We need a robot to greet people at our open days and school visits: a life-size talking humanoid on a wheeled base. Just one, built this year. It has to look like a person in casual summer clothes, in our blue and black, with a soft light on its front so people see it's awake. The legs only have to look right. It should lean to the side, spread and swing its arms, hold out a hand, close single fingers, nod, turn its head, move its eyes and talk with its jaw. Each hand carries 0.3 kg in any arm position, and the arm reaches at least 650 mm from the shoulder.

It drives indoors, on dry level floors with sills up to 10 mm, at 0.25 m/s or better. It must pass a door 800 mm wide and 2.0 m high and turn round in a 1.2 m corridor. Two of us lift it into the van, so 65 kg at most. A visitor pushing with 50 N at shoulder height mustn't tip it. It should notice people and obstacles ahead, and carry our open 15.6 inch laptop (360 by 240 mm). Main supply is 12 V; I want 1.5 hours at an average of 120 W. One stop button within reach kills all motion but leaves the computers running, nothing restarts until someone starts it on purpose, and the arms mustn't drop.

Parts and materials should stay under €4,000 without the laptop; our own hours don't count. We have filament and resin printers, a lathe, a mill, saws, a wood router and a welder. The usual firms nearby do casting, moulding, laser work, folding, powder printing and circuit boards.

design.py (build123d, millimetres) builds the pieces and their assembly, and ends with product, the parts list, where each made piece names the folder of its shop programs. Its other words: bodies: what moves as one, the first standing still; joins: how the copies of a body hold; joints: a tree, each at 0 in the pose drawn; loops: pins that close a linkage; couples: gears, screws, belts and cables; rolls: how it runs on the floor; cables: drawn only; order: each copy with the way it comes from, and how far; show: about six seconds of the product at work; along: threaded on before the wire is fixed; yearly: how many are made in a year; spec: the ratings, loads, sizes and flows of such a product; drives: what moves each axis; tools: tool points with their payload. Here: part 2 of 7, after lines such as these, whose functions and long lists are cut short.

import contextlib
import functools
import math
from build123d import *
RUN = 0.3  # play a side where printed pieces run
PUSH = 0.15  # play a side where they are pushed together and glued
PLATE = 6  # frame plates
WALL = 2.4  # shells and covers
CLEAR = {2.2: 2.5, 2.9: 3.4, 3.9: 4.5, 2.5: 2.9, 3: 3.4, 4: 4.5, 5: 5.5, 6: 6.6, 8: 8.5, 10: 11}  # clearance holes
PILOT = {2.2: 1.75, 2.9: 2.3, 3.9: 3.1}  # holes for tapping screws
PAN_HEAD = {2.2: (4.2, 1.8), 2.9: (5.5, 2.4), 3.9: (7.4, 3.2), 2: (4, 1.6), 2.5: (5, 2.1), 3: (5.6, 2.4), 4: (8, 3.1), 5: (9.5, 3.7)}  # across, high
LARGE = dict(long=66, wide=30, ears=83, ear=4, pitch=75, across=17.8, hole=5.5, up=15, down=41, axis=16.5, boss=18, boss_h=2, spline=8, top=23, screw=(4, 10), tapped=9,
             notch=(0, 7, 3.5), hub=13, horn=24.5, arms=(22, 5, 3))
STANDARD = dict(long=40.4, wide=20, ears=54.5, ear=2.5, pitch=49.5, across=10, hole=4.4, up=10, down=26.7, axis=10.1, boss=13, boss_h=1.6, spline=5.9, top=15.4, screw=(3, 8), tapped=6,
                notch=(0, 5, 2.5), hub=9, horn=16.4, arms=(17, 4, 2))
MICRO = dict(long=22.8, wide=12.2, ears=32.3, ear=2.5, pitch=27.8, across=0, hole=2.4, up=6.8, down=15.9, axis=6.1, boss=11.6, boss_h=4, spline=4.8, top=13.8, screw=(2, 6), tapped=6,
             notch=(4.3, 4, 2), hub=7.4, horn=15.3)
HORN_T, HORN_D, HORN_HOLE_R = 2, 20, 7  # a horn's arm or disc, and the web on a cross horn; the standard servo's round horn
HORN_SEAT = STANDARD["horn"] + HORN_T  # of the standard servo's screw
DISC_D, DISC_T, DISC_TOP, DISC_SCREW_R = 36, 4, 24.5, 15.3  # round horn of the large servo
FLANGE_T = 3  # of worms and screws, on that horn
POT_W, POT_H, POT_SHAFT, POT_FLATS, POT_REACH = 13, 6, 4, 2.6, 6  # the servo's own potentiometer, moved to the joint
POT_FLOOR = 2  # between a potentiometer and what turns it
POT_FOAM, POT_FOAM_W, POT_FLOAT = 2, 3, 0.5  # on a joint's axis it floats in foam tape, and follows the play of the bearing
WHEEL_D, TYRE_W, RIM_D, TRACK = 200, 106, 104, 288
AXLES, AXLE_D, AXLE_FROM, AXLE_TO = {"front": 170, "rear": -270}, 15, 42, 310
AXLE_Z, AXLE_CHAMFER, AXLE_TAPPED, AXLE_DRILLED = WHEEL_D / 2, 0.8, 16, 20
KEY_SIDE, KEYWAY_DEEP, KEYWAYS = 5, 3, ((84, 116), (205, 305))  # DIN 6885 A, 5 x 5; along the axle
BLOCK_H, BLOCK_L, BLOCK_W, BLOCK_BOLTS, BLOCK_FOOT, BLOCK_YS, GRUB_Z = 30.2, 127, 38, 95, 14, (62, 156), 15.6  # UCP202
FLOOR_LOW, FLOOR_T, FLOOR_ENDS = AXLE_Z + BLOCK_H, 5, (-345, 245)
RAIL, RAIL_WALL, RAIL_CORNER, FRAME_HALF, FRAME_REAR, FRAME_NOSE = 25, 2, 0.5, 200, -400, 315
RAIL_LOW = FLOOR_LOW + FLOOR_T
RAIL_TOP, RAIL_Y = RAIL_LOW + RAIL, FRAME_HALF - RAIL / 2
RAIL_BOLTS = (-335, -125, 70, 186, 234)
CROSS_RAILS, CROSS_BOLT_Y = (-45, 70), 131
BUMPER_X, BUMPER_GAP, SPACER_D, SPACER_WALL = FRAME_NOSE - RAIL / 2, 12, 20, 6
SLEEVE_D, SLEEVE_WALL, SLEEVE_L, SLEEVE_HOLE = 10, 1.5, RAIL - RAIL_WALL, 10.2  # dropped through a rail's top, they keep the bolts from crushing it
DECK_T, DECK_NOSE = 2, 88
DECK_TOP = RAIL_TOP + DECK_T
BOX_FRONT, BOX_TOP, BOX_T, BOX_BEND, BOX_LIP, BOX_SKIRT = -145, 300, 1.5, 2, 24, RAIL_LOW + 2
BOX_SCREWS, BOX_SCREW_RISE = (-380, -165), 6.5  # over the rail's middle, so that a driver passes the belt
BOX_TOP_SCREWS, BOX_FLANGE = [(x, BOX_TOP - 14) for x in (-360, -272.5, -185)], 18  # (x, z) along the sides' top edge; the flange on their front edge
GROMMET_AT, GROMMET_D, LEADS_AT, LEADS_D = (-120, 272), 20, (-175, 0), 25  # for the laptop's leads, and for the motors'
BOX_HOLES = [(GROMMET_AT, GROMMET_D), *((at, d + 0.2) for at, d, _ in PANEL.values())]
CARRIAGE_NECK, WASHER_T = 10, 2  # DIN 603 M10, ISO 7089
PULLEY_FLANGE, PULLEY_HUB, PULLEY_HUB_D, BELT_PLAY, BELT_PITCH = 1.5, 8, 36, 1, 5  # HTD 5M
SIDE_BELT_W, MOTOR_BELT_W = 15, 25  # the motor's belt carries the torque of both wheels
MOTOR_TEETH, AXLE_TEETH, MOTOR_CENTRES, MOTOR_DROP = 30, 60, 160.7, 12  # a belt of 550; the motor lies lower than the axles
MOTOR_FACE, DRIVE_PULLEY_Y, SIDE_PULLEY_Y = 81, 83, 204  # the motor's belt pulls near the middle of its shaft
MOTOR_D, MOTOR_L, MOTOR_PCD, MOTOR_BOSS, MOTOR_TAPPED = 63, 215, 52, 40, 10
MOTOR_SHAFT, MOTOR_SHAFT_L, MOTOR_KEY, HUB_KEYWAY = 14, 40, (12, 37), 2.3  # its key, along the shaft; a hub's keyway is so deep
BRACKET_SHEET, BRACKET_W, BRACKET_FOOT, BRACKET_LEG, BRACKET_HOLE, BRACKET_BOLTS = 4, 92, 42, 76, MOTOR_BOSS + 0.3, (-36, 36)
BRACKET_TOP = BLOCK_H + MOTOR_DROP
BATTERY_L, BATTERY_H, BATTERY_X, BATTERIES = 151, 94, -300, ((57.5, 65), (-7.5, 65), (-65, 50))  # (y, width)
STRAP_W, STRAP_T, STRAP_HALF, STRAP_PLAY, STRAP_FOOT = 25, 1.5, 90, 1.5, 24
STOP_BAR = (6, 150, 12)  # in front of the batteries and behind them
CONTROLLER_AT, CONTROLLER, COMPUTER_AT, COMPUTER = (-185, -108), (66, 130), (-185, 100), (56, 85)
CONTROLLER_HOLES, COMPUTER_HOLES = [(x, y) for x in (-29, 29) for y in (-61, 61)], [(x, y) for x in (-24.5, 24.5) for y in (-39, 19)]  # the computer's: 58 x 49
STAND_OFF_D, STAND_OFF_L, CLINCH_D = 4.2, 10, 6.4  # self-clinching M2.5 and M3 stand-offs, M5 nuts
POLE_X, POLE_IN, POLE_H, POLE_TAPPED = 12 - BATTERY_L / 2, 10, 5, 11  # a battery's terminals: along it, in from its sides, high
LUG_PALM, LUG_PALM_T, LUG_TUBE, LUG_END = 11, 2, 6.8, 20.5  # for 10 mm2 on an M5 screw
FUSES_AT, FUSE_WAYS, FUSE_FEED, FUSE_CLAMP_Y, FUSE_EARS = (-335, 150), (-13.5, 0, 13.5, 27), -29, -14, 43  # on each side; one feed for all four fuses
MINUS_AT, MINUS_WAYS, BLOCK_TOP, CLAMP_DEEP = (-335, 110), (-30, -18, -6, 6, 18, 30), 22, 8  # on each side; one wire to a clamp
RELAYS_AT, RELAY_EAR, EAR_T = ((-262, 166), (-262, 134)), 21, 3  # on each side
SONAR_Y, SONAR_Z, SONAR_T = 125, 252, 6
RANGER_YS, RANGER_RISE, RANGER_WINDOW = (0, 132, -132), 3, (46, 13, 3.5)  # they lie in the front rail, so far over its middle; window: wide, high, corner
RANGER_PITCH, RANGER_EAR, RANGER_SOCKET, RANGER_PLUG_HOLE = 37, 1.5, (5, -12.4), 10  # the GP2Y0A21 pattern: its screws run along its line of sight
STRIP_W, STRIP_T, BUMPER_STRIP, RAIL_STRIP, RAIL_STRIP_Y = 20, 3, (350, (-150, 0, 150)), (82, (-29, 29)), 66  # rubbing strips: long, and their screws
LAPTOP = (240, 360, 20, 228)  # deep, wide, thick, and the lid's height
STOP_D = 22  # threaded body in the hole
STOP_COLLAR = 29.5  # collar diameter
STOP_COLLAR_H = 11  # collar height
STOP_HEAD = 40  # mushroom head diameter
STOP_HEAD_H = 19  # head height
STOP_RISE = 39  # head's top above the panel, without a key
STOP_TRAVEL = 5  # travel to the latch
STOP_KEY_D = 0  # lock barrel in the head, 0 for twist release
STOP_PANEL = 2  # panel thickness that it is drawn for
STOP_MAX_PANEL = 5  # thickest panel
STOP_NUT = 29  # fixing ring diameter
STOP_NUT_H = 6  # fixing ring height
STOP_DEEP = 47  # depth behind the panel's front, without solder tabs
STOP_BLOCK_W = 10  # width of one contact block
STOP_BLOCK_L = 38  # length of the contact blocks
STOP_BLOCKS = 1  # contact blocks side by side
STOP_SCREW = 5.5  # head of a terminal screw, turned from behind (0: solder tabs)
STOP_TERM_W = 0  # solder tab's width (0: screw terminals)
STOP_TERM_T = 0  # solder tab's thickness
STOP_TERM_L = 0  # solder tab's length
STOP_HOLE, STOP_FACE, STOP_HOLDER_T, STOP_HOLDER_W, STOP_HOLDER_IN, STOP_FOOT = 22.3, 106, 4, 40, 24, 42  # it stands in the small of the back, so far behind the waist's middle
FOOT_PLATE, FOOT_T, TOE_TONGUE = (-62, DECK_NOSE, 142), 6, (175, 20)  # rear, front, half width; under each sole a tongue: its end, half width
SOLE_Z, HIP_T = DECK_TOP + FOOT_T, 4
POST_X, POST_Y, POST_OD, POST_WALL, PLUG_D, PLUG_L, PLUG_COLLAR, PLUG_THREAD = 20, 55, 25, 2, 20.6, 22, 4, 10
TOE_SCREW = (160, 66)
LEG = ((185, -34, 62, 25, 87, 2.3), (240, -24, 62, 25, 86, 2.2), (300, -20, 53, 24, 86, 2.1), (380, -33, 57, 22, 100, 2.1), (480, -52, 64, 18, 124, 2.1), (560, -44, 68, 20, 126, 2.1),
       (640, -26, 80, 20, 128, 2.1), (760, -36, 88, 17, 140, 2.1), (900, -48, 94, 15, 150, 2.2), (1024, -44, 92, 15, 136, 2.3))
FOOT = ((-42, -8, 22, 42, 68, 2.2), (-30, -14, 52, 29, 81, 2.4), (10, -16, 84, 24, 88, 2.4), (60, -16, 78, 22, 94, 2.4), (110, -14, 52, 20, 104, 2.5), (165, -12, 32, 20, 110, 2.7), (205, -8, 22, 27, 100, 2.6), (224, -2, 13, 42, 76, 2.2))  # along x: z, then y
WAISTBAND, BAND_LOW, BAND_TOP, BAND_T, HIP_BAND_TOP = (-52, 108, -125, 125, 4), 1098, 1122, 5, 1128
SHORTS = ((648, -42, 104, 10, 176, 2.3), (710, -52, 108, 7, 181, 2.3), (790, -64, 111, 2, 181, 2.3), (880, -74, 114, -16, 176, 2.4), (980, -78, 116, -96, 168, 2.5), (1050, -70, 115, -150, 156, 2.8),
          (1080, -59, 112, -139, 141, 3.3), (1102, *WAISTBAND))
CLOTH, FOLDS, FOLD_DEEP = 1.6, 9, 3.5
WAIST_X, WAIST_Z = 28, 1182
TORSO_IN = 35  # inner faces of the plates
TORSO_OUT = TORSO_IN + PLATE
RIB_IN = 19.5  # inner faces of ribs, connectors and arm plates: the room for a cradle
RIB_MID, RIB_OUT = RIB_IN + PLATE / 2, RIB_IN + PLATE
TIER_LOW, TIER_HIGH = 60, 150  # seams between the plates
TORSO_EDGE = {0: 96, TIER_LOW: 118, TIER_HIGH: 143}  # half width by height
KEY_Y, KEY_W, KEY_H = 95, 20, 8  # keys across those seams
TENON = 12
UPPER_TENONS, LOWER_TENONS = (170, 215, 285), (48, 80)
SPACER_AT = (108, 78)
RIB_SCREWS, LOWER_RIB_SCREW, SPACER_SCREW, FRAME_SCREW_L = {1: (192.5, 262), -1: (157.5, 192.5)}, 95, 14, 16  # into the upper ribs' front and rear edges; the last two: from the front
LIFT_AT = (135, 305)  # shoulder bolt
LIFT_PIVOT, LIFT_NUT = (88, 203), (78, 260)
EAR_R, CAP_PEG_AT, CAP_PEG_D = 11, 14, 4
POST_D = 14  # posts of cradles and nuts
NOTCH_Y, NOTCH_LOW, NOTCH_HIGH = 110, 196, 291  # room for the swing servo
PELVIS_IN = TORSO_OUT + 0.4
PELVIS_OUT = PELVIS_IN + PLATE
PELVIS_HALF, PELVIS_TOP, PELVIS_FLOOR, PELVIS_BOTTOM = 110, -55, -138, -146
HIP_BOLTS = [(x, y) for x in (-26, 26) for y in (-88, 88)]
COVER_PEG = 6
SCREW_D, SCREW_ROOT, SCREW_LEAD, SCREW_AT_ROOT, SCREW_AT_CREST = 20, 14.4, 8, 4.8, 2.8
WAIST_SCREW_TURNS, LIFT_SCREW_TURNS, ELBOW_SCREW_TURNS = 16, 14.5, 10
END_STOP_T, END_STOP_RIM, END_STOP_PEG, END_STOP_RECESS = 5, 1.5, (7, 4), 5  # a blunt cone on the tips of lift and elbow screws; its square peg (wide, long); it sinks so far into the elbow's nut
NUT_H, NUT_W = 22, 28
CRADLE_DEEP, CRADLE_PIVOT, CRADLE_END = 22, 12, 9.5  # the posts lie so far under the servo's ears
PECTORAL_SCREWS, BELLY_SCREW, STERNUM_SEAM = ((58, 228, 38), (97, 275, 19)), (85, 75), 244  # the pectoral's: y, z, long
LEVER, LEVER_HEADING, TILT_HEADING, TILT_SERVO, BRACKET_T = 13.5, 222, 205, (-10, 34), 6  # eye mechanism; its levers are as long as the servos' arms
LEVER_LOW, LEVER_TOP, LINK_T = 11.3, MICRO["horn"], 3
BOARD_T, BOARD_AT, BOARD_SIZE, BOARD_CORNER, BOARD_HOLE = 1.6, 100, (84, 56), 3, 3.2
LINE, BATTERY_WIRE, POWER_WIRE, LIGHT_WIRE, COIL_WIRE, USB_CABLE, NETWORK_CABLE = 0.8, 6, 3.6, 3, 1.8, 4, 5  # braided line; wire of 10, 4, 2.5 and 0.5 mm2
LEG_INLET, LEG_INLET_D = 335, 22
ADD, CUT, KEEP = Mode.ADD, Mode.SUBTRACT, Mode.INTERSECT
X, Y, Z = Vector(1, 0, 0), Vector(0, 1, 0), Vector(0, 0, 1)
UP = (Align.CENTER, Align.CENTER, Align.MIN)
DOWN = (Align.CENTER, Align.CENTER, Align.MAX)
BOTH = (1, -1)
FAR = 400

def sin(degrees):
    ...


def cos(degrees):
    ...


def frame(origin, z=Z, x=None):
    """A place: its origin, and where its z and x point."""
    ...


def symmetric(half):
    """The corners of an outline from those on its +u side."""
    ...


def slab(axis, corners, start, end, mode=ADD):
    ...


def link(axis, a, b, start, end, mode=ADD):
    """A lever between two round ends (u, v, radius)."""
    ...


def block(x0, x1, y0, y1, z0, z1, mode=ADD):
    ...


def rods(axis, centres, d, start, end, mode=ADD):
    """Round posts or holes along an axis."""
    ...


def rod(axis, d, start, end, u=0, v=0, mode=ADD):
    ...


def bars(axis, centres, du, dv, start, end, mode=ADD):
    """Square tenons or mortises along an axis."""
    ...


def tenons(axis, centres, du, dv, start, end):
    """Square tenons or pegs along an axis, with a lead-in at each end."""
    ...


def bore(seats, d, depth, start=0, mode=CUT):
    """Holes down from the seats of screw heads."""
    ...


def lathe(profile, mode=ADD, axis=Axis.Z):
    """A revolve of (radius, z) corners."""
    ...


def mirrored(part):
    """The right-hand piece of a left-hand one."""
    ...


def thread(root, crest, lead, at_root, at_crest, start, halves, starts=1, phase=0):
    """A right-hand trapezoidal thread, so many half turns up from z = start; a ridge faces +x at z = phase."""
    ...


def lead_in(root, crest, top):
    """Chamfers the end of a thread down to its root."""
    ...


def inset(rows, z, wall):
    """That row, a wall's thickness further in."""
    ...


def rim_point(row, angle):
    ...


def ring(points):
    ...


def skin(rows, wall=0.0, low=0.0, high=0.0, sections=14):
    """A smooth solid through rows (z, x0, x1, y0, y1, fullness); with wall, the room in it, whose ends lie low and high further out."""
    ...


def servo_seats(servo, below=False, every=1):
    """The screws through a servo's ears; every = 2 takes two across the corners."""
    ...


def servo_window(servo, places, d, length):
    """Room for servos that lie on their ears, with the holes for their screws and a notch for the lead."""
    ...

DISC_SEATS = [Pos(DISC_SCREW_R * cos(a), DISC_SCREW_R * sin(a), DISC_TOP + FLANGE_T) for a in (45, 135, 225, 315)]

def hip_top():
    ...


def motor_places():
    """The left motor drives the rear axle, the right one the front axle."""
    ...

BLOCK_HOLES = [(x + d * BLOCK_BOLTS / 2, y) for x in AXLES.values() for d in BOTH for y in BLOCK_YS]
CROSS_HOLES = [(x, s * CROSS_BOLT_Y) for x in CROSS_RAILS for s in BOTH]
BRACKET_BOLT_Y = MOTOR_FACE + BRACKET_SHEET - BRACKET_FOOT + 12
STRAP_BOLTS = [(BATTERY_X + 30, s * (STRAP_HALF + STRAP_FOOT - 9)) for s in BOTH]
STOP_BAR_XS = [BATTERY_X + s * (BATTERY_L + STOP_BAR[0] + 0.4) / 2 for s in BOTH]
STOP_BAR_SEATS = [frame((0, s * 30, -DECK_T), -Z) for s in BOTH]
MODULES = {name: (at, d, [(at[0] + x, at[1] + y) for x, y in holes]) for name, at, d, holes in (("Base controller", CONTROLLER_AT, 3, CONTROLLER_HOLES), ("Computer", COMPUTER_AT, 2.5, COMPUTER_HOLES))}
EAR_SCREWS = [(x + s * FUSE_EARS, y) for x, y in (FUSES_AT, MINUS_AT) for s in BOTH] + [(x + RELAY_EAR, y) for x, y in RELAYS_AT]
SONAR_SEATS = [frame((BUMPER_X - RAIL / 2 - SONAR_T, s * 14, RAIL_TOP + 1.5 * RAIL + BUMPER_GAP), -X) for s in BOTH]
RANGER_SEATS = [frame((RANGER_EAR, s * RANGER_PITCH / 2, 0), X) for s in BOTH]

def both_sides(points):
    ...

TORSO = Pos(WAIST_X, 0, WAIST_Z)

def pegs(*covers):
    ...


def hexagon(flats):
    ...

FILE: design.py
def servo_case(servo):
    middle = servo["axis"] - servo["long"] / 2
    with BuildPart() as case:
        with BuildSketch(Plane.XY.offset(-servo["down"])):
            with Locations((middle, 0)):
                RectangleRounded(servo["long"], servo["wide"], servo["wide"] / 20)
        extrude(amount=servo["down"] + servo["up"])
        bars("Z", [(middle, 0)], servo["ears"], servo["wide"], 0, servo["ear"])
        bore(servo_seats(servo), servo["hole"], servo["ear"])
        rod("Z", servo["boss"], servo["up"], servo["up"] + servo["boss_h"])
        rod("Z", servo["spline"] + 0.1, servo["up"] - 4, servo["top"], mode=CUT)
    return case.part


def spline(servo, play=0.0):
    low = servo["up"] + servo["boss_h"]
    with BuildPart() as teeth:
        rod("Z", servo["spline"] + 2 * play, low, servo["top"])
        with Locations((0, 0, low)), PolarLocations(servo["spline"] / 2, 8):
            Box(0.7 - 2 * play, 0.8 - 2 * play, servo["top"], align=UP, mode=CUT)
    return teeth.part


def servo_spline(servo):
    with BuildPart() as output:
        rod("Z", servo["spline"], servo["up"] - 3.95, servo["up"] + servo["boss_h"])
        add(spline(servo))
        rod("Z", servo["screw"][0], servo["top"] - servo["tapped"], servo["top"], mode=CUT)
    return output.part


def horn_hub(servo):
    """The hub of one of the moulded horns that come with a servo."""
    rod("Z", servo["hub"], servo["up"] + servo["boss_h"] + RUN, servo["horn"])
    add(spline(servo, 0.01), mode=CUT)
    rod("Z", servo["screw"][0] + 0.2, 0, FAR, mode=CUT)


def cross_horn(servo):
    """Its arms are cut back by hand."""
    long, wide, thick = servo["arms"]
    with BuildPart() as cross:
        for size in ((long, wide), (wide, long)):
            bars("Z", [(0, 0)], *size, servo["horn"] - thick, servo["horn"])
        horn_hub(servo)
    return cross.part


def make_round_horn():
    """Two of its holes take the pulley's screws; the lines are knotted over the other two."""
    with BuildPart() as disc:
        rod("Z", HORN_D, STANDARD["horn"], HORN_SEAT)
        with Locations((0, 0, HORN_SEAT)), PolarLocations(HORN_HOLE_R, 4):
            Cylinder(CLEAR[2.2] / 2, HORN_T, align=DOWN, mode=CUT)
        horn_hub(STANDARD)
    return disc.part


def make_arm_horn():
    with BuildPart() as lever:
        link("Z", (0, 0, 3), (LEVER, 0, 2.4), LEVER_TOP - HORN_T, LEVER_TOP)
        rod("Z", PILOT[2.2], 0, FAR, LEVER, 0, CUT)
        horn_hub(MICRO)
    return lever.part


def make_large_servo():
    """On worms, and on lift, elbow and waist screws, its stop lug is cut off, so that it makes many turns."""
    return servo_case(LARGE)


def make_large_servo_disc():
    with BuildPart() as output:
        rod("Z", LARGE["spline"], LARGE["up"] - 3.95, DISC_TOP - DISC_T)
        rod("Z", 13, LARGE["up"] + LARGE["boss_h"] + 0.1, DISC_TOP - DISC_T)
        rod("Z", DISC_D, DISC_TOP - DISC_T, DISC_TOP)
        bore(DISC_SEATS, PILOT[2.2], FLANGE_T + DISC_T)
    return output.part


def make_potentiometer():
    with BuildPart() as body:
        with BuildSketch():
            RectangleRounded(POT_W, POT_W, 1.5)
        extrude(amount=-POT_H)
        rod("Z", POT_SHAFT + 0.1, -4, 0, mode=CUT)
    return body.part


def make_pot_foam():
    """Wound once round the potentiometer."""
    with BuildPart() as tape:
        with BuildSketch():
            RectangleRounded(POT_W + 2 * POT_FOAM, POT_W + 2 * POT_FOAM, 1.5 + POT_FOAM)
            RectangleRounded(POT_W, POT_W, 1.5, mode=CUT)
        extrude(amount=-POT_FOAM_W)
    return tape.part


def make_potentiometer_shaft():
    with BuildPart() as shaft:
        rod("Z", POT_SHAFT, -3.95, POT_REACH)
        bars("Z", [(0, s * (POT_FLATS / 2 + 1)) for s in BOTH], POT_SHAFT, 2, POT_FLOOR, POT_REACH, CUT)
    return shaft.part


# ---------------------------------------------------------------- base frame

def square_tube(length):
    """Along x, from 0."""
    with BuildPart() as tube:
        with BuildSketch(Plane.YZ):
            RectangleRounded(RAIL, RAIL, RAIL_CORNER)
            Rectangle(RAIL - 2 * RAIL_WALL, RAIL - 2 * RAIL_WALL, mode=CUT)
        extrude(amount=length)
    return tube.part


def rail_holes(name):
    """The length of a rail, and its holes: (along, off the middle, diameter, depth, the side that the drill comes from)."""
    half, inner = FRAME_HALF, FRAME_HALF - RAIL
    through = lambda *xs: [(x, 0, d, depth, "+Z") for d, depth in ((CLEAR[6], RAIL), (SLEEVE_HOLE, RAIL_WALL)) for x in xs]
    strip = lambda middle, screws: [(half + middle + y, 0, PILOT[2.9], RAIL_WALL, "-Y") for y in screws]
    rangers = [(half + y + s.position.Y, RANGER_RISE, PILOT[2.9], RAIL_WALL, "+Y") for y in RANGER_YS for s in RANGER_SEATS]
    plugs = [(half + y, RAIL / 2 - RAIL_WALL - RANGER_SOCKET[0] - 0.5, RANGER_PLUG_HOLE, RAIL_WALL, "-Z") for y in RANGER_YS]
    return {
        "side": (FRAME_NOSE - FRAME_REAR, through(*(x - FRAME_REAR for x in (*RAIL_BOLTS, BUMPER_X))) + [(x - FRAME_REAR, BOX_SCREW_RISE, PILOT[3.9], RAIL, "+Y") for x in BOX_SCREWS]),
        "cross": (2 * inner, through(inner - CROSS_BOLT_Y, inner + CROSS_BOLT_Y)),
        "front": (2 * half, through(half - RAIL_Y, half + RAIL_Y) + rangers + plugs + strip(RAIL_STRIP_Y, RAIL_STRIP[1]) + strip(-RAIL_STRIP_Y, RAIL_STRIP[1])),
        "bumper": (2 * half, through(half - RAIL_Y, half + RAIL_Y) + [(half + y + s.position.Y, 0, PILOT[2.9], RAIL_WALL, "+Y") for y in (SONAR_Y, -SONAR_Y) for s in SONAR_SEATS] + strip(0, BUMPER_STRIP[1])),
    }[name]


SIDES = {"+Z": Z, "-Z": -Z, "+Y": Y, "-Y": -Y}


def rail_mouth(x, aside, side):
    return X * x + (Y if "Z" in side else Z) * aside + SIDES[side] * RAIL / 2


def rail(name):
    length, holes = rail_holes(name)
    with BuildPart() as tube:
        add(square_tube(length))
        for x, aside, d, depth, side in holes:
            bore([frame(rail_mouth(x, aside, side), SIDES[side])], d, depth)
    return tube.part


def make_side_rail():
    return rail("side")


def make_cross_rail():
    return rail("cross")


def make_front_rail():
    """The infrared rangers look out through its windows, and are screwed to its rear wall through them."""
    with BuildPart() as tube:
        add(rail("front"))
        with BuildSketch(Plane.XZ):
            with Locations(*[(FRAME_HALF + y, RANGER_RISE) for y in RANGER_YS]):
                RectangleRounded(*RANGER_WINDOW)
        extrude(amount=RAIL, mode=CUT)
    return tube.part


def make_bumper():
    return rail("bumper")


def strip_seats(screws):
    return [Pos(x, 0, STRIP_T) for x in screws]


def rubbing_strip(length, screws):
    with BuildPart() as strip:
        rounded_plate(-length / 2, length / 2, STRIP_W / 2, STRIP_T, 2)
        bore(strip_seats(screws), CLEAR[2.9], STRIP_T)
    return strip.part


def make_bumper_strip():
    return rubbing_strip(*BUMPER_STRIP)


def make_rail_strip():
    return rubbing_strip(*RAIL_STRIP)


def make_bumper_spacer():
    return bush(SPACER_D - 2 * SPACER_WALL, SPACER_D, BUMPER_GAP)


def make_rail_sleeve():
    return bush(SLEEVE_D - 2 * SLEEVE_WALL, SLEEVE_D, SLEEVE_L)


def rounded_plate(x0, x1, half, thick, r=8):
    slab("Z", [(x0, -half, r), (x1, -half, r), (x1, half, r), (x0, half, r)], 0, thick)


def make_floor_plate():
    with BuildPart() as plate:
        rounded_plate(*FLOOR_ENDS, FRAME_HALF, FLOOR_T)
        bars("Z", both_sides(BLOCK_HOLES), CARRIAGE_NECK + 0.5, CARRIAGE_NECK + 0.5, 0, FLOOR_T, CUT)
        rods("Z", both_sides([(x, RAIL_Y) for x in RAIL_BOLTS]) + CROSS_HOLES, CLEAR[6], 0, FLOOR_T, CUT)
        for s, (axle, x) in motor_places().items():
            rods("Z", [(x + d, s * BRACKET_BOLT_Y) for d in BRACKET_BOLTS], CLEAR[6], 0, FLOOR_T, CUT)
            x0, x1, y0, y1 = AXLES[axle] - s * 46, AXLES[axle] + s * 116, s * (DRIVE_PULLEY_Y + PULLEY_HUB - 2), s * (DRIVE_PULLEY_Y + pulley_length(MOTOR_BELT_W) + 2)
            slab("Z", [(x0, y0, 6), (x1, y0, 6), (x1, y1, 6), (x0, y1, 6)], 0, FLOOR_T, CUT)  # the drive pulley and its belt stand through
        rod("Z", LEADS_D, 0, FLOOR_T, *LEADS_AT, CUT)
    return plate.part


def make_deck():
    with BuildPart() as deck:
        rounded_plate(FRAME_REAR + BOX_T + 1, DECK_NOSE, FRAME_HALF - 0.2, DECK_T, 4)
        rods("Z", both_sides([(x, RAIL_Y) for x in RAIL_BOLTS[:3]]) + CROSS_HOLES, CLEAR[6], 0, DECK_T, CUT)
        rods("Z", STRAP_BOLTS, CLINCH_D, 0, DECK_T, CUT)
        rods("Z", [hole for _, _, holes in MODULES.values() for hole in holes], STAND_OFF_D, 0, DECK_T, CUT)
        rods("Z", both_sides(EAR_SCREWS), PILOT[3.9], 0, DECK_T, CUT)
        rods("Z", [(x, s.position.Y) for x in STOP_BAR_XS for s in STOP_BAR_SEATS], CLEAR[2.9], 0, DECK_T, CUT)
        rods("Z", [*both_sides([(POST_X, POST_Y)]), LEADS_AT], LEADS_D, 0, DECK_T, CUT)
    return deck.part


def make_box():
    """One sheet: top, back, front lip, and a flange for each side."""
    r, t, low = BOX_BEND, BOX_T, BOX_TOP - BOX_LIP
    x0, x1, y = FRAME_REAR + r + t, BOX_FRONT - r - t, FRAME_HALF - r - t
    with BuildPart() as box:
        slab("X", symmetric([(0, BOX_TOP - t), (FRAME_HALF - t, BOX_TOP - t, r), (FRAME_HALF - t, low), (FRAME_HALF, low), (FRAME_HALF, BOX_TOP, r + t), (0, BOX_TOP)]), x0, x1)
        for edge, s, end in ((x0, -1, DECK_TOP + 1), (x1, 1, low)):
            slab("Y", [(edge, BOX_TOP - t), (edge + s * r, BOX_TOP - t, r), (edge + s * r, end), (edge + s * (r + t), end), (edge + s * (r + t), BOX_TOP, r + t), (edge, BOX_TOP)], 2 - y, y - 2)
        rods("Y", BOX_TOP_SCREWS, PILOT[2.9], -FAR, FAR, CUT)
        for at, d in BOX_HOLES:
            rod("X", d, FRAME_REAR - 1, x0, *at, CUT)
    return box.part


BOX_SIDE_HOLES = [*((at, CLEAR[2.9]) for at in BOX_TOP_SCREWS), *(((x, RAIL_LOW + RAIL / 2 + BOX_SCREW_RISE), CLEAR[3.9]) for x in BOX_SCREWS)]


@functools.cache
def make_box_side_left():
    """Its flange frames the box's open front."""
    r, t, x, y = BOX_BEND, BOX_T, BOX_FRONT, FRAME_HALF
    with BuildPart() as side:
        block(FRAME_REAR, x - r, y, y + t, BOX_SKIRT, BOX_TOP)
        slab("Z", [(x - r, y), (x, y, r), (x, y + t - BOX_FLANGE), (x + t, y + t - BOX_FLANGE), (x + t, y + t, r + t), (x - r, y + t)], DECK_TOP + 1, BOX_TOP)
        for at, d in BOX_SIDE_HOLES:
            rod("Y", d, y, y + t, *at, CUT)
    return side.part


def make_box_side_right():
    return mirrored(make_box_side_left())


def make_battery_strap():
    t, top = STRAP_T, BATTERY_H
    with BuildPart() as strap:
        slab("X", symmetric([(0, top), (STRAP_HALF + STRAP_PLAY, top, t), (STRAP_HALF + STRAP_PLAY, 0, 2 * t), (STRAP_HALF + STRAP_FOOT, 0), (STRAP_HALF + STRAP_FOOT, t),
                             (STRAP_HALF + STRAP_PLAY + t, t, t), (STRAP_HALF + STRAP_PLAY + t, top + t, 2 * t), (0, top + t)]), -STRAP_W / 2, STRAP_W / 2)
        rods("Z", [(0, y) for _, y in STRAP_BOLTS], CLEAR[5], 0, t, CUT)
    return strap.part


def make_battery_stop():
    with BuildPart() as bar:
        Box(*STOP_BAR, align=UP)
        chamfer(bar.edges().filter_by(Axis.Y).group_by(Axis.Z)[-1], 1)
        bore(STOP_BAR_SEATS, PILOT[2.9], 11)
    return bar.part


def make_motor_bracket():
    """About the motor's face; z along its shaft, x up."""
    t, top = BRACKET_SHEET, BRACKET_TOP
    with BuildPart() as bracket:
        slab("Y", [(top - BRACKET_LEG, 0), (top - t, 0, t), (top - t, t - BRACKET_FOOT), (top, t - BRACKET_FOOT), (top, t, 2 * t), (top - BRACKET_LEG, t)], -BRACKET_W / 2, BRACKET_W / 2)
        rod("Z", BRACKET_HOLE, 0, t, mode=CUT)
        bore(MOTOR_SEATS, CLEAR[5], t)
        rods("X", [(y, BRACKET_BOLT_Y - MOTOR_FACE) for y in BRACKET_BOLTS], CLEAR[6], top - t, top, CUT)
    return bracket.part


MOTOR_SEATS = [Pos(MOTOR_PCD / 2 * cos(a), MOTOR_PCD / 2 * sin(a), BRACKET_SHEET) for a in (45, 135, 225, 315)]


# ---------------------------------------------------------------- wheel drive; axes along z, keyways toward +x

def make_wheel_motor():
    """Gearhead, motor and encoder."""
    r, hole = MOTOR_D / 2, MOTOR_SHAFT / 2 + 0.05
    with BuildPart() as motor:
        lathe([(0, -MOTOR_L), (27, -MOTOR_L), (27, -196), (r - 0.5, -196), (r - 0.5, -72), (r, -72), (r, 0), (MOTOR_BOSS / 2, 0), (MOTOR_BOSS / 2, 4), (hole, 4), (hole, -10), (0, -10)])
        bore(MOTOR_SEATS, 5, BRACKET_SHEET + MOTOR_TAPPED)
    return motor.part


def make_wheel_motor_shaft():
    """With the key that it is sold with."""
    with BuildPart() as shaft:
        rod("Z", MOTOR_SHAFT, -9.95, MOTOR_SHAFT_L)
        add(Pos(MOTOR_SHAFT / 2 - KEYWAY_DEEP, 0, MOTOR_KEY[0]) * parallel_key(MOTOR_KEY[1] - MOTOR_KEY[0]))
    return shaft.part


def pulley_radius(teeth):
    return teeth * BELT_PITCH / (2 * math.pi)


def pulley_length(belt):
    return PULLEY_HUB + 2 * (PULLEY_FLANGE + BELT_PLAY) + belt


def belt_middle(belt):
    return (PULLEY_HUB + pulley_length(belt)) / 2


def timing_pulley(teeth, belt):
    """The teeth and flanges; a hub would stand on z = 0."""
    tip, top = pulley_radius(teeth) - 0.57, pulley_length(belt)
    with BuildSketch(Plane.XY.offset(PULLEY_HUB)) as rim:
        Circle(tip)
        with PolarLocations(tip - 0.6, teeth):
            Circle(1.55, mode=CUT)
    extrude(rim.sketch, amount=top - PULLEY_HUB)
    for z in (PULLEY_HUB, top - PULLEY_FLANGE):
        rod("Z", 2 * tip + 5, z, z + PULLEY_FLANGE)


def keyed_bore(d):
    rod("Z", d, -FAR, FAR, mode=CUT)
    block(0, d / 2 + HUB_KEYWAY, -KEY_SIDE / 2, KEY_SIDE / 2, -FAR, FAR, CUT)


def make_motor_pulley():
    """Without a hub."""
    with BuildPart() as pulley:
        timing_pulley(MOTOR_TEETH, MOTOR_BELT_W)
        keyed_bore(MOTOR_SHAFT)
        rod("X", 5, 0, -FAR, 0, belt_middle(MOTOR_BELT_W), CUT)
    return pulley.part


def axle_pulley(belt):
    with BuildPart() as pulley:
        timing_pulley(AXLE_TEETH, belt)
        rod("Z", PULLEY_HUB_D, 0, PULLEY_HUB)
        keyed_bore(AXLE_D)
        rod("X", 5, 0, -FAR, 0, PULLEY_HUB / 2, CUT)
    return pulley.part


def make_drive_pulley():
    return axle_pulley(MOTOR_BELT_W)


def make_axle_pulley():
    return axle_pulley(SIDE_BELT_W)


def make_set_screw():
    """ISO 4026 M5 x 8."""
    with BuildPart() as screw:
        lathe([(0, -8), (1.75, -8), (2.5, -7.25), (2.5, 0), (0, 0)])
        slab("Z", hexagon(2.5), -3, 0, CUT)
    return screw.part


def timing_belt(first, second, centres, wide):
    """Round a pulley at the origin and one along +x; its teeth are drawn on the free runs only."""
    r1, r2 = pulley_radius(first), pulley_radius(second)
    lean = math.degrees(math.asin((r1 - r2) / centres))
    with BuildPart() as belt:
        link("Z", (0, 0, r1 + 1.2), (centres, 0, r2 + 1.2), -wide / 2, wide / 2)
        link("Z", (0, 0, r1 - 0.57), (centres, 0, r2 - 0.57), -wide, wide, CUT)
        stations = range(20, int(centres * cos(lean)) - 19, BELT_PITCH)
        with Locations(*[Rot(0, 0, -s * lean) * Pos(x, s * (r1 - 1.4), 0) for s in BOTH for x in stations]):
            Box(2.6, 2.2, wide)
    return belt.part


def make_motor_belt():
    return timing_belt(AXLE_TEETH, MOTOR_TEETH, MOTOR_CENTRES, MOTOR_BELT_W)


def make_side_belt():
    return timing_belt(AXLE_TEETH, AXLE_TEETH, AXLES["front"] - AXLES["rear"], SIDE_BELT_W)


def make_axle():
    r, c = AXLE_D / 2, AXLE_CHAMFER
    with BuildPart() as axle:
        lathe([(0, AXLE_FROM), (r - c, AXLE_FROM), (r, AXLE_FROM + c), (r, AXLE_TO - c), (r - c, AXLE_TO),
               (3, AXLE_TO), (3, AXLE_TO - AXLE_TAPPED), (2.5, AXLE_TO - AXLE_TAPPED), (2.5, AXLE_TO - AXLE_DRILLED), (0, AXLE_TO - AXLE_DRILLED - 1.5)])
        for start, end in KEYWAYS:
            link("X", (0, start + KEY_SIDE / 2, KEY_SIDE / 2), (0, end - KEY_SIDE / 2, KEY_SIDE / 2), AXLE_D / 2 - KEYWAY_DEEP, AXLE_D, CUT)
    return axle.part


def parallel_key(length):
    with BuildPart() as key:
        link("X", (0, KEY_SIDE / 2, KEY_SIDE / 2), (0, length - KEY_SIDE / 2, KEY_SIDE / 2), 0, KEY_SIDE)
    return key.part


def make_pillow_block():
    """Its foot lies at x = BLOCK_H. Its slots set the belts: the driven axle's first, then the other's."""
    with BuildPart() as housing:
        slab("X", [(-BLOCK_L / 2, -BLOCK_W / 2, 11), (BLOCK_L / 2, -BLOCK_W / 2, 11), (BLOCK_L / 2, BLOCK_W / 2, 11), (-BLOCK_L / 2, BLOCK_W / 2, 11)], BLOCK_H - BLOCK_FOOT, BLOCK_H)
        slab("Z", [(BLOCK_H - 2, -35), (BLOCK_H - 2, 35), (-31.8, 31.8, 30), (-31.8, -31.8, 30)], -12.5, 12.5)
        rod("Z", 28.3, -BLOCK_W, BLOCK_W, mode=CUT)
        for s in BOTH:
            link("X", (s * BLOCK_BOLTS / 2 - 3, 0, 6.5), (s * BLOCK_BOLTS / 2 + 3, 0, 6.5), 0, FAR, CUT)
    return housing.part


def make_pillow_block_ring():
    with BuildPart() as ring_:
        lathe([(AXLE_D / 2, -12.7), (14.1, -12.7), (14.1, 19.3), (AXLE_D / 2, 19.3)])
        rod("X", 5, 0, -FAR, 0, GRUB_Z, CUT)
    return ring_.part


def make_tyre():
    r, half = WHEEL_D / 2, TYRE_W / 2
    with BuildPart() as tyre:
        lathe([(RIM_D / 2 - 4, 7 - half), (RIM_D / 2 + 2, 7 - half), (RIM_D / 2 + 12, -half, 16), (r - 3, -half + 2, 26), (r + 0.14, 0, 90), (r - 3, half - 2, 26), (RIM_D / 2 + 12, half, 16), (RIM_D / 2 + 2, half - 7), (RIM_D / 2 - 4, half - 7)])
    return tyre.part

def make_rim():
    half, r, nose = TYRE_W / 2 - 7, RIM_D / 2, AXLE_TO + 0.5 - TRACK
    back = SIDE_PULLEY_Y + pulley_length(SIDE_BELT_W) - TRACK
    with BuildPart() as rim:
        lathe([(AXLE_D / 2, back), (14, back), (14, 8), (r - 7, 8), (r - 7, -half - 2), (r, -half - 2), (r, -half), (r - 4, -half), (r - 4, half), (r, half), (r, half + 2), (r - 7, half + 2),
               (r - 10, 14, 4), (16, 14), (14, nose), (AXLE_D / 2, nose)])
        keyed_bore(AXLE_D)
    return rim.part


def bush(inside, outside, high):
    with BuildPart() as sleeve:
        rod("Z", outside, 0, high)
        rod("Z", inside, 0, high, mode=CUT)
    return sleeve.part


def make_carriage_bolt():
    """DIN 603 M10 x 40."""
    with BuildPart() as bolt:
        with Locations((0, 0, -11.9)):
            Sphere(16.9)
        split(bisect_by=Plane.XY, keep=Keep.TOP)
        Box(CARRIAGE_NECK, CARRIAGE_NECK, 6, align=DOWN)
        lathe([(0, -40), (4.1, -40), (5, -39.1), (5, -14), (4.5, -14), (4.5, 0), (0, 0)])
    return bolt.part


def make_clinch_nut():
    with BuildPart() as nut:
        lathe([(2.5, -0.9), (CLINCH_D / 2, -0.9), (CLINCH_D / 2, 0), (4.35, 0), (4.35, 2), (2.5, 2)])
    return nut.part


# ---------------------------------------------------------------- supply, boards and rangers of the base

def poles(width):
    return [(POLE_X, s * (width / 2 - POLE_IN)) for s in BOTH]


def battery_case(width):
    with BuildPart() as case:
        Box(BATTERY_L, width, BATTERY_H, align=UP)
        fillet(case.edges().filter_by(Axis.Z), 3)
    return case.part


def make_drive_battery():
    with BuildPart() as battery:
        add(battery_case(BATTERIES[0][1]))
        bars("Z", poles(BATTERIES[0][1]), 8, 5, BATTERY_H, BATTERY_H + POLE_H)  # blade terminals
    return battery.part


def make_servo_battery():
    top = BATTERY_H + POLE_H
    with BuildPart() as battery:
        add(battery_case(BATTERIES[2][1]))
        rods("Z", poles(BATTERIES[2][1]), 12, BATTERY_H, top)  # screw terminals
        rods("Z", poles(BATTERIES[2][1]), 5, top - POLE_TAPPED, top, CUT)
    return battery.part


def make_battery_lug():
    with BuildPart() as lug:
        link("Z", (0, 0, LUG_PALM / 2), (LUG_END - 9, 0, LUG_TUBE / 2), 0, LUG_PALM_T)
        rod("X", LUG_TUBE, LUG_END - 11, LUG_END, 0, LUG_TUBE / 2 + 0.2)
        rod("X", 4.8, LUG_END - 5, LUG_END, 0, LUG_TUBE / 2 + 0.2, CUT)
        rod("Z", 5.3, 0, LUG_PALM_T, mode=CUT)
    return lug.part


def board_module(size, holes, d, parts):
    with BuildPart() as board:
        bars("Z", [(0, 0)], *size, 0, BOARD_T)
        rods("Z", holes, CLEAR[d], 0, BOARD_T, CUT)
        for x, y, dx, dy, high in parts:
            bars("Z", [(x, y)], dx, dy, BOARD_T, BOARD_T + high)
    return board.part


def make_base_controller():
    return board_module(CONTROLLER, CONTROLLER_HOLES, 3, [(-27, 0, 9, 70, 11), (26, -20, 8, 60, 9), (0, 25, 26, 40, 14), (0, -25, 12, 12, 2), (24, 42, 14, 12, 11)])


def make_computer():
    return board_module(COMPUTER, COMPUTER_HOLES, 2.5, [(8, 30, 15, 20, 15), (-10, 30, 16, 20, 13), (0, -5, 12, 12, 2), (-24, -12, 5, 34, 8)])


def terminal_block(wide, clamps):
    """clamps: (x, y, wire) of the screw clamps, which take their wires from above."""
    with BuildPart() as holder:
        Box(76, wide, BLOCK_TOP, align=UP)
        link("Z", (-FUSE_EARS, 0, 5), (FUSE_EARS, 0, 5), 0, EAR_T)
        rods("Z", [(s * FUSE_EARS, 0) for s in BOTH], CLEAR[3.9], 0, EAR_T, CUT)
        for x, y, wire in clamps:
            rod("Z", wire + 1, BLOCK_TOP - CLAMP_DEEP, BLOCK_TOP, x, y, CUT)
    return holder.part


def fuse_block(fuses):
    with BuildPart() as holder:
        add(terminal_block(36, [(FUSE_FEED, 0, BATTERY_WIRE), *[(x, FUSE_CLAMP_Y, POWER_WIRE) for x in FUSE_WAYS]]))
        bars("Z", [(x, 3) for x in FUSE_WAYS[-fuses:]], 5, 19, BLOCK_TOP, BLOCK_TOP + 11)
    return holder.part


def make_minus_block():
    return terminal_block(18, [(x, 0, BATTERY_WIRE) for x in MINUS_WAYS])


def make_relay():
    with BuildPart() as relay:
        Box(28, 28, 25, align=UP)
        with Locations((0, 0, 25)), PolarLocations(8.4, 4):
            Box(0.8, 6.3, 11, align=UP)
        link("Z", (0, 0, 7), (RELAY_EAR, 0, 6), 0, EAR_T)
        rod("Z", 5.2, 0, EAR_T, RELAY_EAR, 0, CUT)
    return relay.part


def make_stop_body():
    with BuildPart() as body:
        Cylinder(STOP_COLLAR / 2, STOP_COLLAR_H, align=(Align.CENTER, Align.CENTER, Align.MIN))
        fillet(body.edges().group_by(Axis.Z)[-1], 1.2)
        Cylinder(STOP_D / 2, STOP_MAX_PANEL + STOP_NUT_H + 2, rotation=(180, 0, 0), align=(Align.CENTER, Align.CENTER, Align.MIN))
        with Locations((0, 0, STOP_COLLAR_H)):
            Cylinder(0.41 * STOP_D + 0.15, 2 * STOP_TRAVEL + 2, mode=Mode.SUBTRACT)  # the head's stem slides here
    return body.part


def make_stop_head():
    with BuildPart() as head:
        with Locations((0, 0, STOP_RISE - STOP_HEAD_H / 2)):
            Cylinder(STOP_HEAD / 2, STOP_HEAD_H)
        fillet(head.edges().group_by(Axis.Z)[-1], 0.5 * STOP_HEAD_H)
        fillet(head.edges().group_by(Axis.Z)[0], 1.5)
        with Locations((0, 0, STOP_COLLAR_H - 0.8)):
            Cylinder(0.41 * STOP_D, STOP_RISE - STOP_COLLAR_H - 2, align=(Align.CENTER, Align.CENTER, Align.MIN))
        if STOP_KEY_D:
            with Locations((0, 0, STOP_RISE - 1)):
                Cylinder(STOP_KEY_D / 2, 5, align=(Align.CENTER, Align.CENTER, Align.MIN))
            with Locations((0, 0, STOP_RISE + 4)):
                Box(2, 0.55 * STOP_KEY_D, 6, mode=Mode.SUBTRACT)  # keyway
        else:
            with BuildSketch(Plane.XY.offset(STOP_RISE)):  # arrows that show the way to turn
                for a in (0, 120, 240):
                    SlotArc(CenterArc((0, 0), 0.19 * STOP_HEAD, a, 60), 0.035 * STOP_HEAD)
                    with Locations(Location((0.19 * STOP_HEAD * math.cos(math.radians(a)), 0.19 * STOP_HEAD * math.sin(math.radians(a)), 0), (0, 0, a + 30))):
                        RegularPolygon(0.07 * STOP_HEAD, 3)
            extrude(amount=-0.7, mode=Mode.SUBTRACT)
    return head.part


def make_stop_nut():
    with BuildPart() as nut:
        with Locations((0, 0, -STOP_PANEL - STOP_NUT_H / 2)):
            Cylinder(STOP_NUT / 2, STOP_NUT_H)
            with PolarLocations(STOP_NUT / 2, 12):
                Cylinder(0.05 * STOP_NUT, STOP_NUT_H, mode=Mode.SUBTRACT)
            Cylinder(STOP_D / 2, STOP_NUT_H, mode=Mode.SUBTRACT)
    return nut.part


def make_stop_contacts():
    top = -STOP_MAX_PANEL - STOP_NUT_H - 2
    with BuildPart() as contacts:
        with Locations((0, 0, top - 3)):
            Box(STOP_COLLAR, STOP_COLLAR, 6)  # coupling on the body's end
        fillet(contacts.edges().filter_by(Axis.Z), 2)
        with Locations((0, 0, (top - 6 - STOP_DEEP) / 2)):
            with GridLocations(STOP_BLOCK_W, 0, STOP_BLOCKS, 1):
                Box(STOP_BLOCK_W - 0.3, STOP_BLOCK_L, STOP_DEEP + top - 6)
        if STOP_SCREW:
            with GridLocations(STOP_BLOCK_W, STOP_BLOCK_L, STOP_BLOCKS, 2):
                with Locations((0, 0, 8 - STOP_DEEP)):
                    Box(4.5, 12, 4.5, mode=Mode.SUBTRACT)  # the wire goes in at the block's end
            with GridLocations(STOP_BLOCK_W, STOP_BLOCK_L - 10, STOP_BLOCKS, 2):
                with Locations((0, 0, -STOP_DEEP)):
                    Cylinder(STOP_SCREW / 2 + 0.5, 6, mode=Mode.SUBTRACT)
                with Locations((0, 0, 2.2 - STOP_DEEP)):
                    Cylinder(STOP_SCREW / 2, 2.4)  # terminal screw, sunk
                with Locations((0, 0, 1 - STOP_DEEP)):
                    Box(STOP_SCREW, 1, 1.6, mode=Mode.SUBTRACT)
        else:
            with Locations((0, 0, -STOP_DEEP - STOP_TERM_L / 2)):
                with GridLocations(STOP_BLOCK_W, STOP_BLOCK_L - 1.6 * STOP_TERM_W, STOP_BLOCKS, 2):
                    Box(STOP_TERM_W, STOP_TERM_T, STOP_TERM_L)
    return contacts.part


STOP = TORSO * frame((-STOP_FACE, 0, 0), -X, Z)
STOP_SEATS = [Pos(s * (STOP_FOOT - 6.5), 0, PELVIS_OUT - STOP_FACE + STOP_HOLDER_T) for s in BOTH]


def make_stop_holder():
    """Bridges the waist's rear bearing; z = 0 is the face under the button's collar."""
    t, inner, foot = STOP_HOLDER_T, STOP_HOLDER_IN, PELVIS_OUT - STOP_FACE
    with BuildPart() as holder:
        slab("Y", symmetric([(0, 0), (inner + t, 0, t + 2), (inner + t, foot + t, 3), (STOP_FOOT, foot + t), (STOP_FOOT, foot), (inner, foot), (inner, -t, 2), (0, -t)]), -STOP_HOLDER_W / 2, STOP_HOLDER_W / 2)
        rod("Z", STOP_HOLE, -t, 0, mode=CUT)
        bore(STOP_SEATS, CLEAR[2.9], t)
    return holder.part


def make_start_button():
    with BuildPart() as button:
        lathe([(0, -26), (8, -26), (8, 0), (9.5, 0), (9, 2), (6.2, 2), (6.2, 1), (6, 1), (6, 2.2), (0, 2.2)])
    return button.part


def make_main_switch():
    """The panel lies between z = 0 and z = -BOX_T."""
    with BuildPart() as switch:
        lathe([(0, -26), (6, -26), (6, 0), (9, 0), (9, 3), (5, 3), (5, 9), (2, 9), (3, 24), (0, 25)])
    return switch.part


def charging_socket(d, plug):
    with BuildPart() as socket:
        lathe([(0, -18), (d / 2, -18), (d / 2, 0), (d / 2 + 1, 0), (d / 2 + 1, 2), (plug / 2 + 0.4, 2), (plug / 2 + 0.4, -8), (0, -8)])
    return socket.part


def panel_nut(d, flats):
    with BuildPart() as nut:
        slab("Z", hexagon(flats), -BOX_T - 4, -BOX_T)
        rod("Z", d, -FAR, 0, mode=CUT)
    return nut.part


def make_sonar_holder():
    back, low = BUMPER_X - RAIL / 2, RAIL_TOP + RAIL + 4
    with BuildPart() as holder:
        slab("X", [(-27, low), (27, low), (27, SONAR_Z + 16, 8), (-27, SONAR_Z + 16, 8)], back - SONAR_T, back)
        slab("X", [(-27, SONAR_Z - 26), (27, SONAR_Z - 26), (27, SONAR_Z + 16, 8), (-27, SONAR_Z + 16, 8)], back - SONAR_T - 14, back - SONAR_T)
        block(back - SONAR_T - 14, back - SONAR_T, -23.5, 23.5, SONAR_Z - 22, SONAR_Z + 11, CUT)
        rods("X", [(s * 13, SONAR_Z) for s in BOTH], 16 + 2 * RUN, 0, FAR, CUT)
        bore(SONAR_SEATS, CLEAR[2.9], SONAR_T)
    return holder.part


def make_sonar():
    with BuildPart() as sonar:
        block(-3, 0, -22.8, 22.8, -10.5, 10.5)
        rods("X", [(s * 13, 0) for s in BOTH], 16, 0, 12)
        rods("X", [(s * 13, 0) for s in BOTH], 13, 11, 12, CUT)
    return sonar.part


def make_infrared_ranger():
    """Its back lies at x = 0, and it looks along +x."""
    x, low = RANGER_SOCKET
    with BuildPart() as ranger:
        link("X", (-RANGER_PITCH / 2, 0, 3.75), (RANGER_PITCH / 2, 0, 3.75), 0, RANGER_EAR)
        bars("X", [(0, 0)], 29.5, 13, 0, 7.2)
        bars("X", [(0, 0)], 29.5, 8.4, 7.2, 12)
        rods("X", [(s * 10, 0) for s in BOTH], 7, 12, 13.5)
        bars("Z", [(x, 0)], 4.4, 10, low, 0)
        bore(RANGER_SEATS, 3.2, RANGER_EAR)
    return ranger.part


def make_laptop():
    deep, wide, thick, _ = LAPTOP
    with BuildPart() as case:
        rounded_plate(0, deep, wide / 2, thick, 10)
        chamfer(case.edges().group_by(Axis.Z)[-1], 2)
        block(32, 140, 16 - wide / 2, wide / 2 - 16, thick - 2, thick, CUT)
        with Locations((86, 0, thick - 2)), GridLocations(21, 21.5, 5, 15):
            Box(18, 18.5, 1.8, align=UP)
        block(158, 218, -50, 50, thick - 0.8, thick, CUT)
    return case.part


def make_laptop_lid():
    _, wide, thick, high = LAPTOP
    with BuildPart() as lid:
        slab("X", [(6 - wide / 2, thick), (wide / 2 - 6, thick), (wide / 2, thick + 10), (wide / 2, thick + high, 8), (-wide / 2, thick + high, 8), (-wide / 2, thick + 10)], 3, 11)
        block(10, 11, 12 - wide / 2, wide / 2 - 12, thick + 20, thick + high - 14, CUT)
    return lid.part


# ---------------------------------------------------------------- legs

def make_foot_plate():
    (rear, front, half), (end, wide), middle = FOOT_PLATE, TOE_TONGUE, TOE_SCREW[1]
    left = [(rear, half, 10), (front, half, 10), (front, middle + wide, 8), (end, middle + wide, 15), (end, middle - wide, 15), (front, middle - wide, 8)]
    with BuildPart() as plate:
        slab("Z", left + [(x, -y, r) for x, y, r in left[::-1]], 0, FOOT_T)
        rods("Z", CROSS_HOLES, CLEAR[6], 0, FOOT_T, CUT)
        rods("Z", both_sides([(POST_X, POST_Y)]), CLEAR[10], 0, FOOT_T, CUT)
        rods("Z", both_sides([TOE_SCREW]), CLEAR[3.9], 0, FOOT_T, CUT)
    return plate.part


def make_hip_plate():
    with BuildPart() as plate:
        rounded_plate(-PELVIS_IN + 1, PELVIS_IN - 1, PELVIS_HALF - 8, HIP_T, 10)
        rods("Z", HIP_BOLTS, CLEAR[6], 0, HIP_T, CUT)
        rods("Z", both_sides([(POST_X - WAIST_X, POST_Y)]), 8, 0, HIP_T, CUT)  # vents of the welded posts
    return plate.part


def post_length():
    return round(hip_top() - HIP_T - SOLE_Z - PLUG_COLLAR, 1)


def make_leg_post():
    with BuildPart() as post:
        lathe([(POST_OD / 2 - POST_WALL, 0), (POST_OD / 2, 0), (POST_OD / 2, post_length()), (POST_OD / 2 - POST_WALL, post_length())])
    return post.part


def make_post_plug():
    spigot = PLUG_D / 2
    with BuildPart() as plug:
        lathe([(PLUG_THREAD / 2, 0), (POST_OD / 2, 0), (POST_OD / 2, PLUG_COLLAR), (spigot, PLUG_COLLAR), (spigot, PLUG_L - 1), (spigot - 1, PLUG_L), (PLUG_THREAD / 2, PLUG_L)])
    return plug.part


@functools.cache
def make_leg_left():
    """Bought, and drilled by hand for the post, the harness and the toe screw."""
    with BuildPart() as leg:
        add(skin(LEG, sections=22))
        add(Pos(0, 0, SOLE_Z) * frame((0, 0, 0), X, Z) * mirrored(skin(FOOT, sections=16)))
        block(-FAR, FAR, -FAR, FAR, 0, SOLE_Z, CUT)
        add(skin(LEG, 3, -110, 1, 20), mode=CUT)
        rod("Z", POST_OD + 1, 0, FAR, POST_X, POST_Y, CUT)
        rod("X", LEG_INLET_D, -FAR, 0, POST_Y, LEG_INLET, CUT)  # the harness goes in at the calf
        rod("Z", PILOT[3.9], 0, SOLE_Z + 14, *TOE_SCREW, CUT)
    return leg.part


def make_leg_right():
    return mirrored(make_leg_left())


def draped(wall, more):
    """One leg of the shorts, with folds that fade toward the waist and the inseam."""
    low, top, sections = SHORTS[0][0] - more, SHORTS[-1][0] + more, []
    for k in range(18):
        z = low + (top - low) * k / 17
        row, points = inset(SHORTS, z, wall), []
        for angle in range(275, 635, 10):
            fold = FOLD_DEEP * sin(FOLDS * angle + z / 2) * min(max(1070 - z, 0) / 120, 1) * min(max(sin(angle) + 0.6, 0), 1)
            points.append(rim_point(row, angle) + Vector(cos(angle), sin(angle), 0) * fold)
        sections.append(ring(points))
    return Solid.make_loft(sections)


def waist_section(z, inward):
    x0, x1, y0, y1, full = WAISTBAND
    return Face(ring([rim_point((z, x0 + inward, x1 - inward, y0 + inward, y1 - inward, full), 189 + 18 * k) for k in range(20)]))


def make_shorts():
    with BuildPart() as shorts:
        add(draped(0, 0))
        add(draped(CLOTH, 1), mode=CUT)
        block(-FAR, FAR, -FAR, 0, 0, 4 * FAR, CUT)
        mirror(about=Plane.XZ)
        extrude(waist_section(BAND_LOW, -2), amount=BAND_TOP - BAND_LOW, dir=Z)
        extrude(waist_section(BAND_LOW, BAND_T - 2), amount=BAND_TOP - BAND_LOW, dir=Z, mode=CUT)
    return shorts.part


def make_hip_cover():
    """The front or rear half of a ring that fills the waistband; about the waist's middle, x across the hips, with a pad to each side of the pelvis."""
    outside, high = BAND_T - 2.1, HIP_BAND_TOP - BAND_LOW
    section = lambda inward: Rot(0, 0, 90) * Pos(-WAIST_X, 0, 0) * waist_section(0, inward)
    with BuildPart() as room:
        extrude(section(outside + WALL), amount=high, dir=Z)
        for s in BOTH:
            block(s * (PELVIS_HALF + PUSH), s * FAR, -20, 20, 0, BAND_TOP - BAND_LOW, CUT)
    with BuildPart() as band:
        extrude(section(outside), amount=high, dir=Z)
        add(room.part, mode=CUT)
        seats = [Rot(0, 0, 90) * Pos(0, 0, WAIST_Z - BAND_LOW) * seat for seat in BAND_SEATS]
        bore(seats, CLEAR[3.9], 9)
        bore(seats, 8, 0, -10)
        block(-FAR, FAR, -FAR, PUSH, 0, high, CUT)
    return band.part


# ---------------------------------------------------------------- screw drives

def cradle_frame():
    """The frame that a large servo is screwed into."""
    x0, x1, half = LARGE["axis"] - LARGE["long"] - CRADLE_END, LARGE["axis"] + CRADLE_END, RIB_IN - RUN
    slab("Z", [(x0, -half, 3), (x1, -half, 3), (x1, half, 3), (x0, half, 3)], -CRADLE_DEEP, 0)


def make_servo_cradle():
    with BuildPart() as cradle:
        cradle_frame()
        rod("Y", POST_D, -RIB_OUT, RIB_OUT, 0, -CRADLE_PIVOT)
        chamfer(cradle.edges().filter_by(GeomType.CIRCLE).filter_by(lambda e: abs(e.center().Y) > RIB_OUT - 0.1), 0.6)
        servo_window(LARGE, [HERE], 3.9, 16)
    return cradle.part


END_STOP_SEAT = Pos(0, 0, END_STOP_T - PAN_HEAD[2.9][1])
STOPPED_SCREWS = {"Lift screw": LIFT_SCREW_TURNS, "Elbow screw": ELBOW_SCREW_TURNS}


def screw_tip(turns):
    return DISC_TOP + FLANGE_T - 1 + turns * SCREW_LEAD


def drive_screw(turns, stopped=False):
    foot, tip, (wide, long) = DISC_TOP + FLANGE_T, screw_tip(turns), END_STOP_PEG
    with BuildPart() as screw:
        rod("Z", DISC_D, DISC_TOP, foot)
        bore(DISC_SEATS, CLEAR[2.2], FLANGE_T)
        add(thread(SCREW_ROOT / 2, SCREW_D / 2, SCREW_LEAD, SCREW_AT_ROOT, SCREW_AT_CREST, foot - 1, round(2 * turns)))
        lead_in(SCREW_ROOT / 2, SCREW_D / 2, tip)
        if stopped:
            bars("Z", [(0, 0)], wide + 2 * PUSH, wide + 2 * PUSH, tip - long - RUN, tip + 1, CUT)
            bore([Pos(0, 0, tip) * END_STOP_SEAT], PILOT[2.9], 20.5)
    return screw.part


def make_waist_screw():
    return drive_screw(WAIST_SCREW_TURNS)


def make_lift_screw():
    return drive_screw(LIFT_SCREW_TURNS, True)


def make_elbow_screw():
    return drive_screw(ELBOW_SCREW_TURNS, True)


def make_end_stop():
    """Meets the nut a little past the joint's range, and stalls the servo before the screw can run out; its peg keeps it from undoing its own screw."""
    wide, long = END_STOP_PEG
    with BuildPart() as stop:
        rod("Z", SCREW_D, 0, END_STOP_T)
        chamfer(stop.edges().group_by(Axis.Z)[-1], END_STOP_T - END_STOP_RIM)
        tenons("Z", [(0, 0)], wide, wide, -long, 1)
        bore([END_STOP_SEAT], CLEAR[2.9], END_STOP_T + long)
        bore([END_STOP_SEAT], 6.2, 0, -END_STOP_T)
    return stop.part


def drive_nut(inner):
    """A nut with two posts, for plates whose inner faces lie at inner."""
    with BuildPart() as nut:
        Box(NUT_W, NUT_W + 2, NUT_H)
        chamfer(nut.edges().filter_by(Axis.Z), 3)
        rod("Y", POST_D + 5, RUN - inner, inner - RUN)
        rod("Y", POST_D, -inner - PLATE, inner + PLATE)
        chamfer(nut.edges().filter_by(GeomType.CIRCLE).filter_by(lambda e: abs(e.center().Y) > inner + PLATE - 0.1), 0.6)
        add(thread(SCREW_ROOT / 2 + RUN, SCREW_D / 2 + RUN, SCREW_LEAD, SCREW_AT_ROOT + 0.4, SCREW_AT_CREST + 0.4, -NUT_H / 2 - 1, 6), mode=CUT)
    return nut.part


def make_torso_nut():
    return drive_nut(TORSO_IN)


def make_elbow_nut():
    with BuildPart() as nut:
        add(drive_nut(RIB_IN))
        rod("Z", SCREW_D + 4 * RUN, NUT_H / 2 - END_STOP_RECESS, NUT_H, mode=CUT)
    return nut.part


# ---------------------------------------------------------------- torso frame

def mortises(centres, du, dv):
    bars("Y", centres, du + 2 * PUSH, dv + 2 * PUSH, -PLATE, PLATE, CUT)


def edge_pilots(s, heights):
    """In a rib's front (1) or rear (-1) edge, for screws through the plate on it."""
    bore([frame((s * TORSO_OUT, 0, z), s * X) for z in heights], PILOT[2.9], FRAME_SCREW_L + 1.5)


def frame_screws(s):
    """(y, z) of the screws through the upper plates, then of those through the lower ones."""
    return [(RIB_MID, z) for z in RIB_SCREWS[s]], [(RIB_MID, LOWER_RIB_SCREW), (SPACER_AT[0], SPACER_AT[1] + SPACER_SCREW)] * (s > 0)


def upper_plate(top):
    """What the front and the rear upper plate share; top is the outline from the shoulder to the middle."""
    edge = TORSO_EDGE[TIER_HIGH]
    with BuildPart() as plate:
        slab("Y", [(0, TIER_HIGH), (edge, TIER_HIGH), (edge, NOTCH_LOW, 4), (NOTCH_Y, NOTCH_LOW, 4), (NOTCH_Y, NOTCH_HIGH, 4),
                   (LIFT_AT[0], LIFT_AT[1] - EAR_R + 1), (LIFT_AT[0], LIFT_AT[1] + EAR_R - 1), *top], -PLATE / 2, PLATE / 2)
        rod("Y", 2 * EAR_R, -PLATE / 2, PLATE / 2, *LIFT_AT)
        rod("Y", CLEAR[8], -PLATE, PLATE, *LIFT_AT, CUT)
        rod("Y", POST_D + 2 * RUN, -PLATE, PLATE, *LIFT_NUT, CUT)
        rod("Y", 32, -PLATE, PLATE, LIFT_PIVOT[0] - 4, LIFT_PIVOT[1], CUT)  # the cradle's post is greased through it
        mortises([(RIB_MID, z) for z in UPPER_TENONS], PLATE, TENON)
        mortises([(KEY_Y, TIER_HIGH)], KEY_W, 2 * KEY_H)
    return plate.part


def make_front_upper_plate():
    with BuildPart() as plate:
        add(upper_plate([(100, 314, 20), (20, 308, 4), (0, 294)]))
        mortises(pegs("collar", "upper", "middle", "lower", "pectoral", "band"), COVER_PEG, COVER_PEG)
        rods("Y", [(y, z) for y, z, _ in PECTORAL_SCREWS], PILOT[2.9], -PLATE, PLATE, CUT)
        rods("Y", frame_screws(1)[0], CLEAR[2.9], -PLATE, PLATE, CUT)
    return plate.part
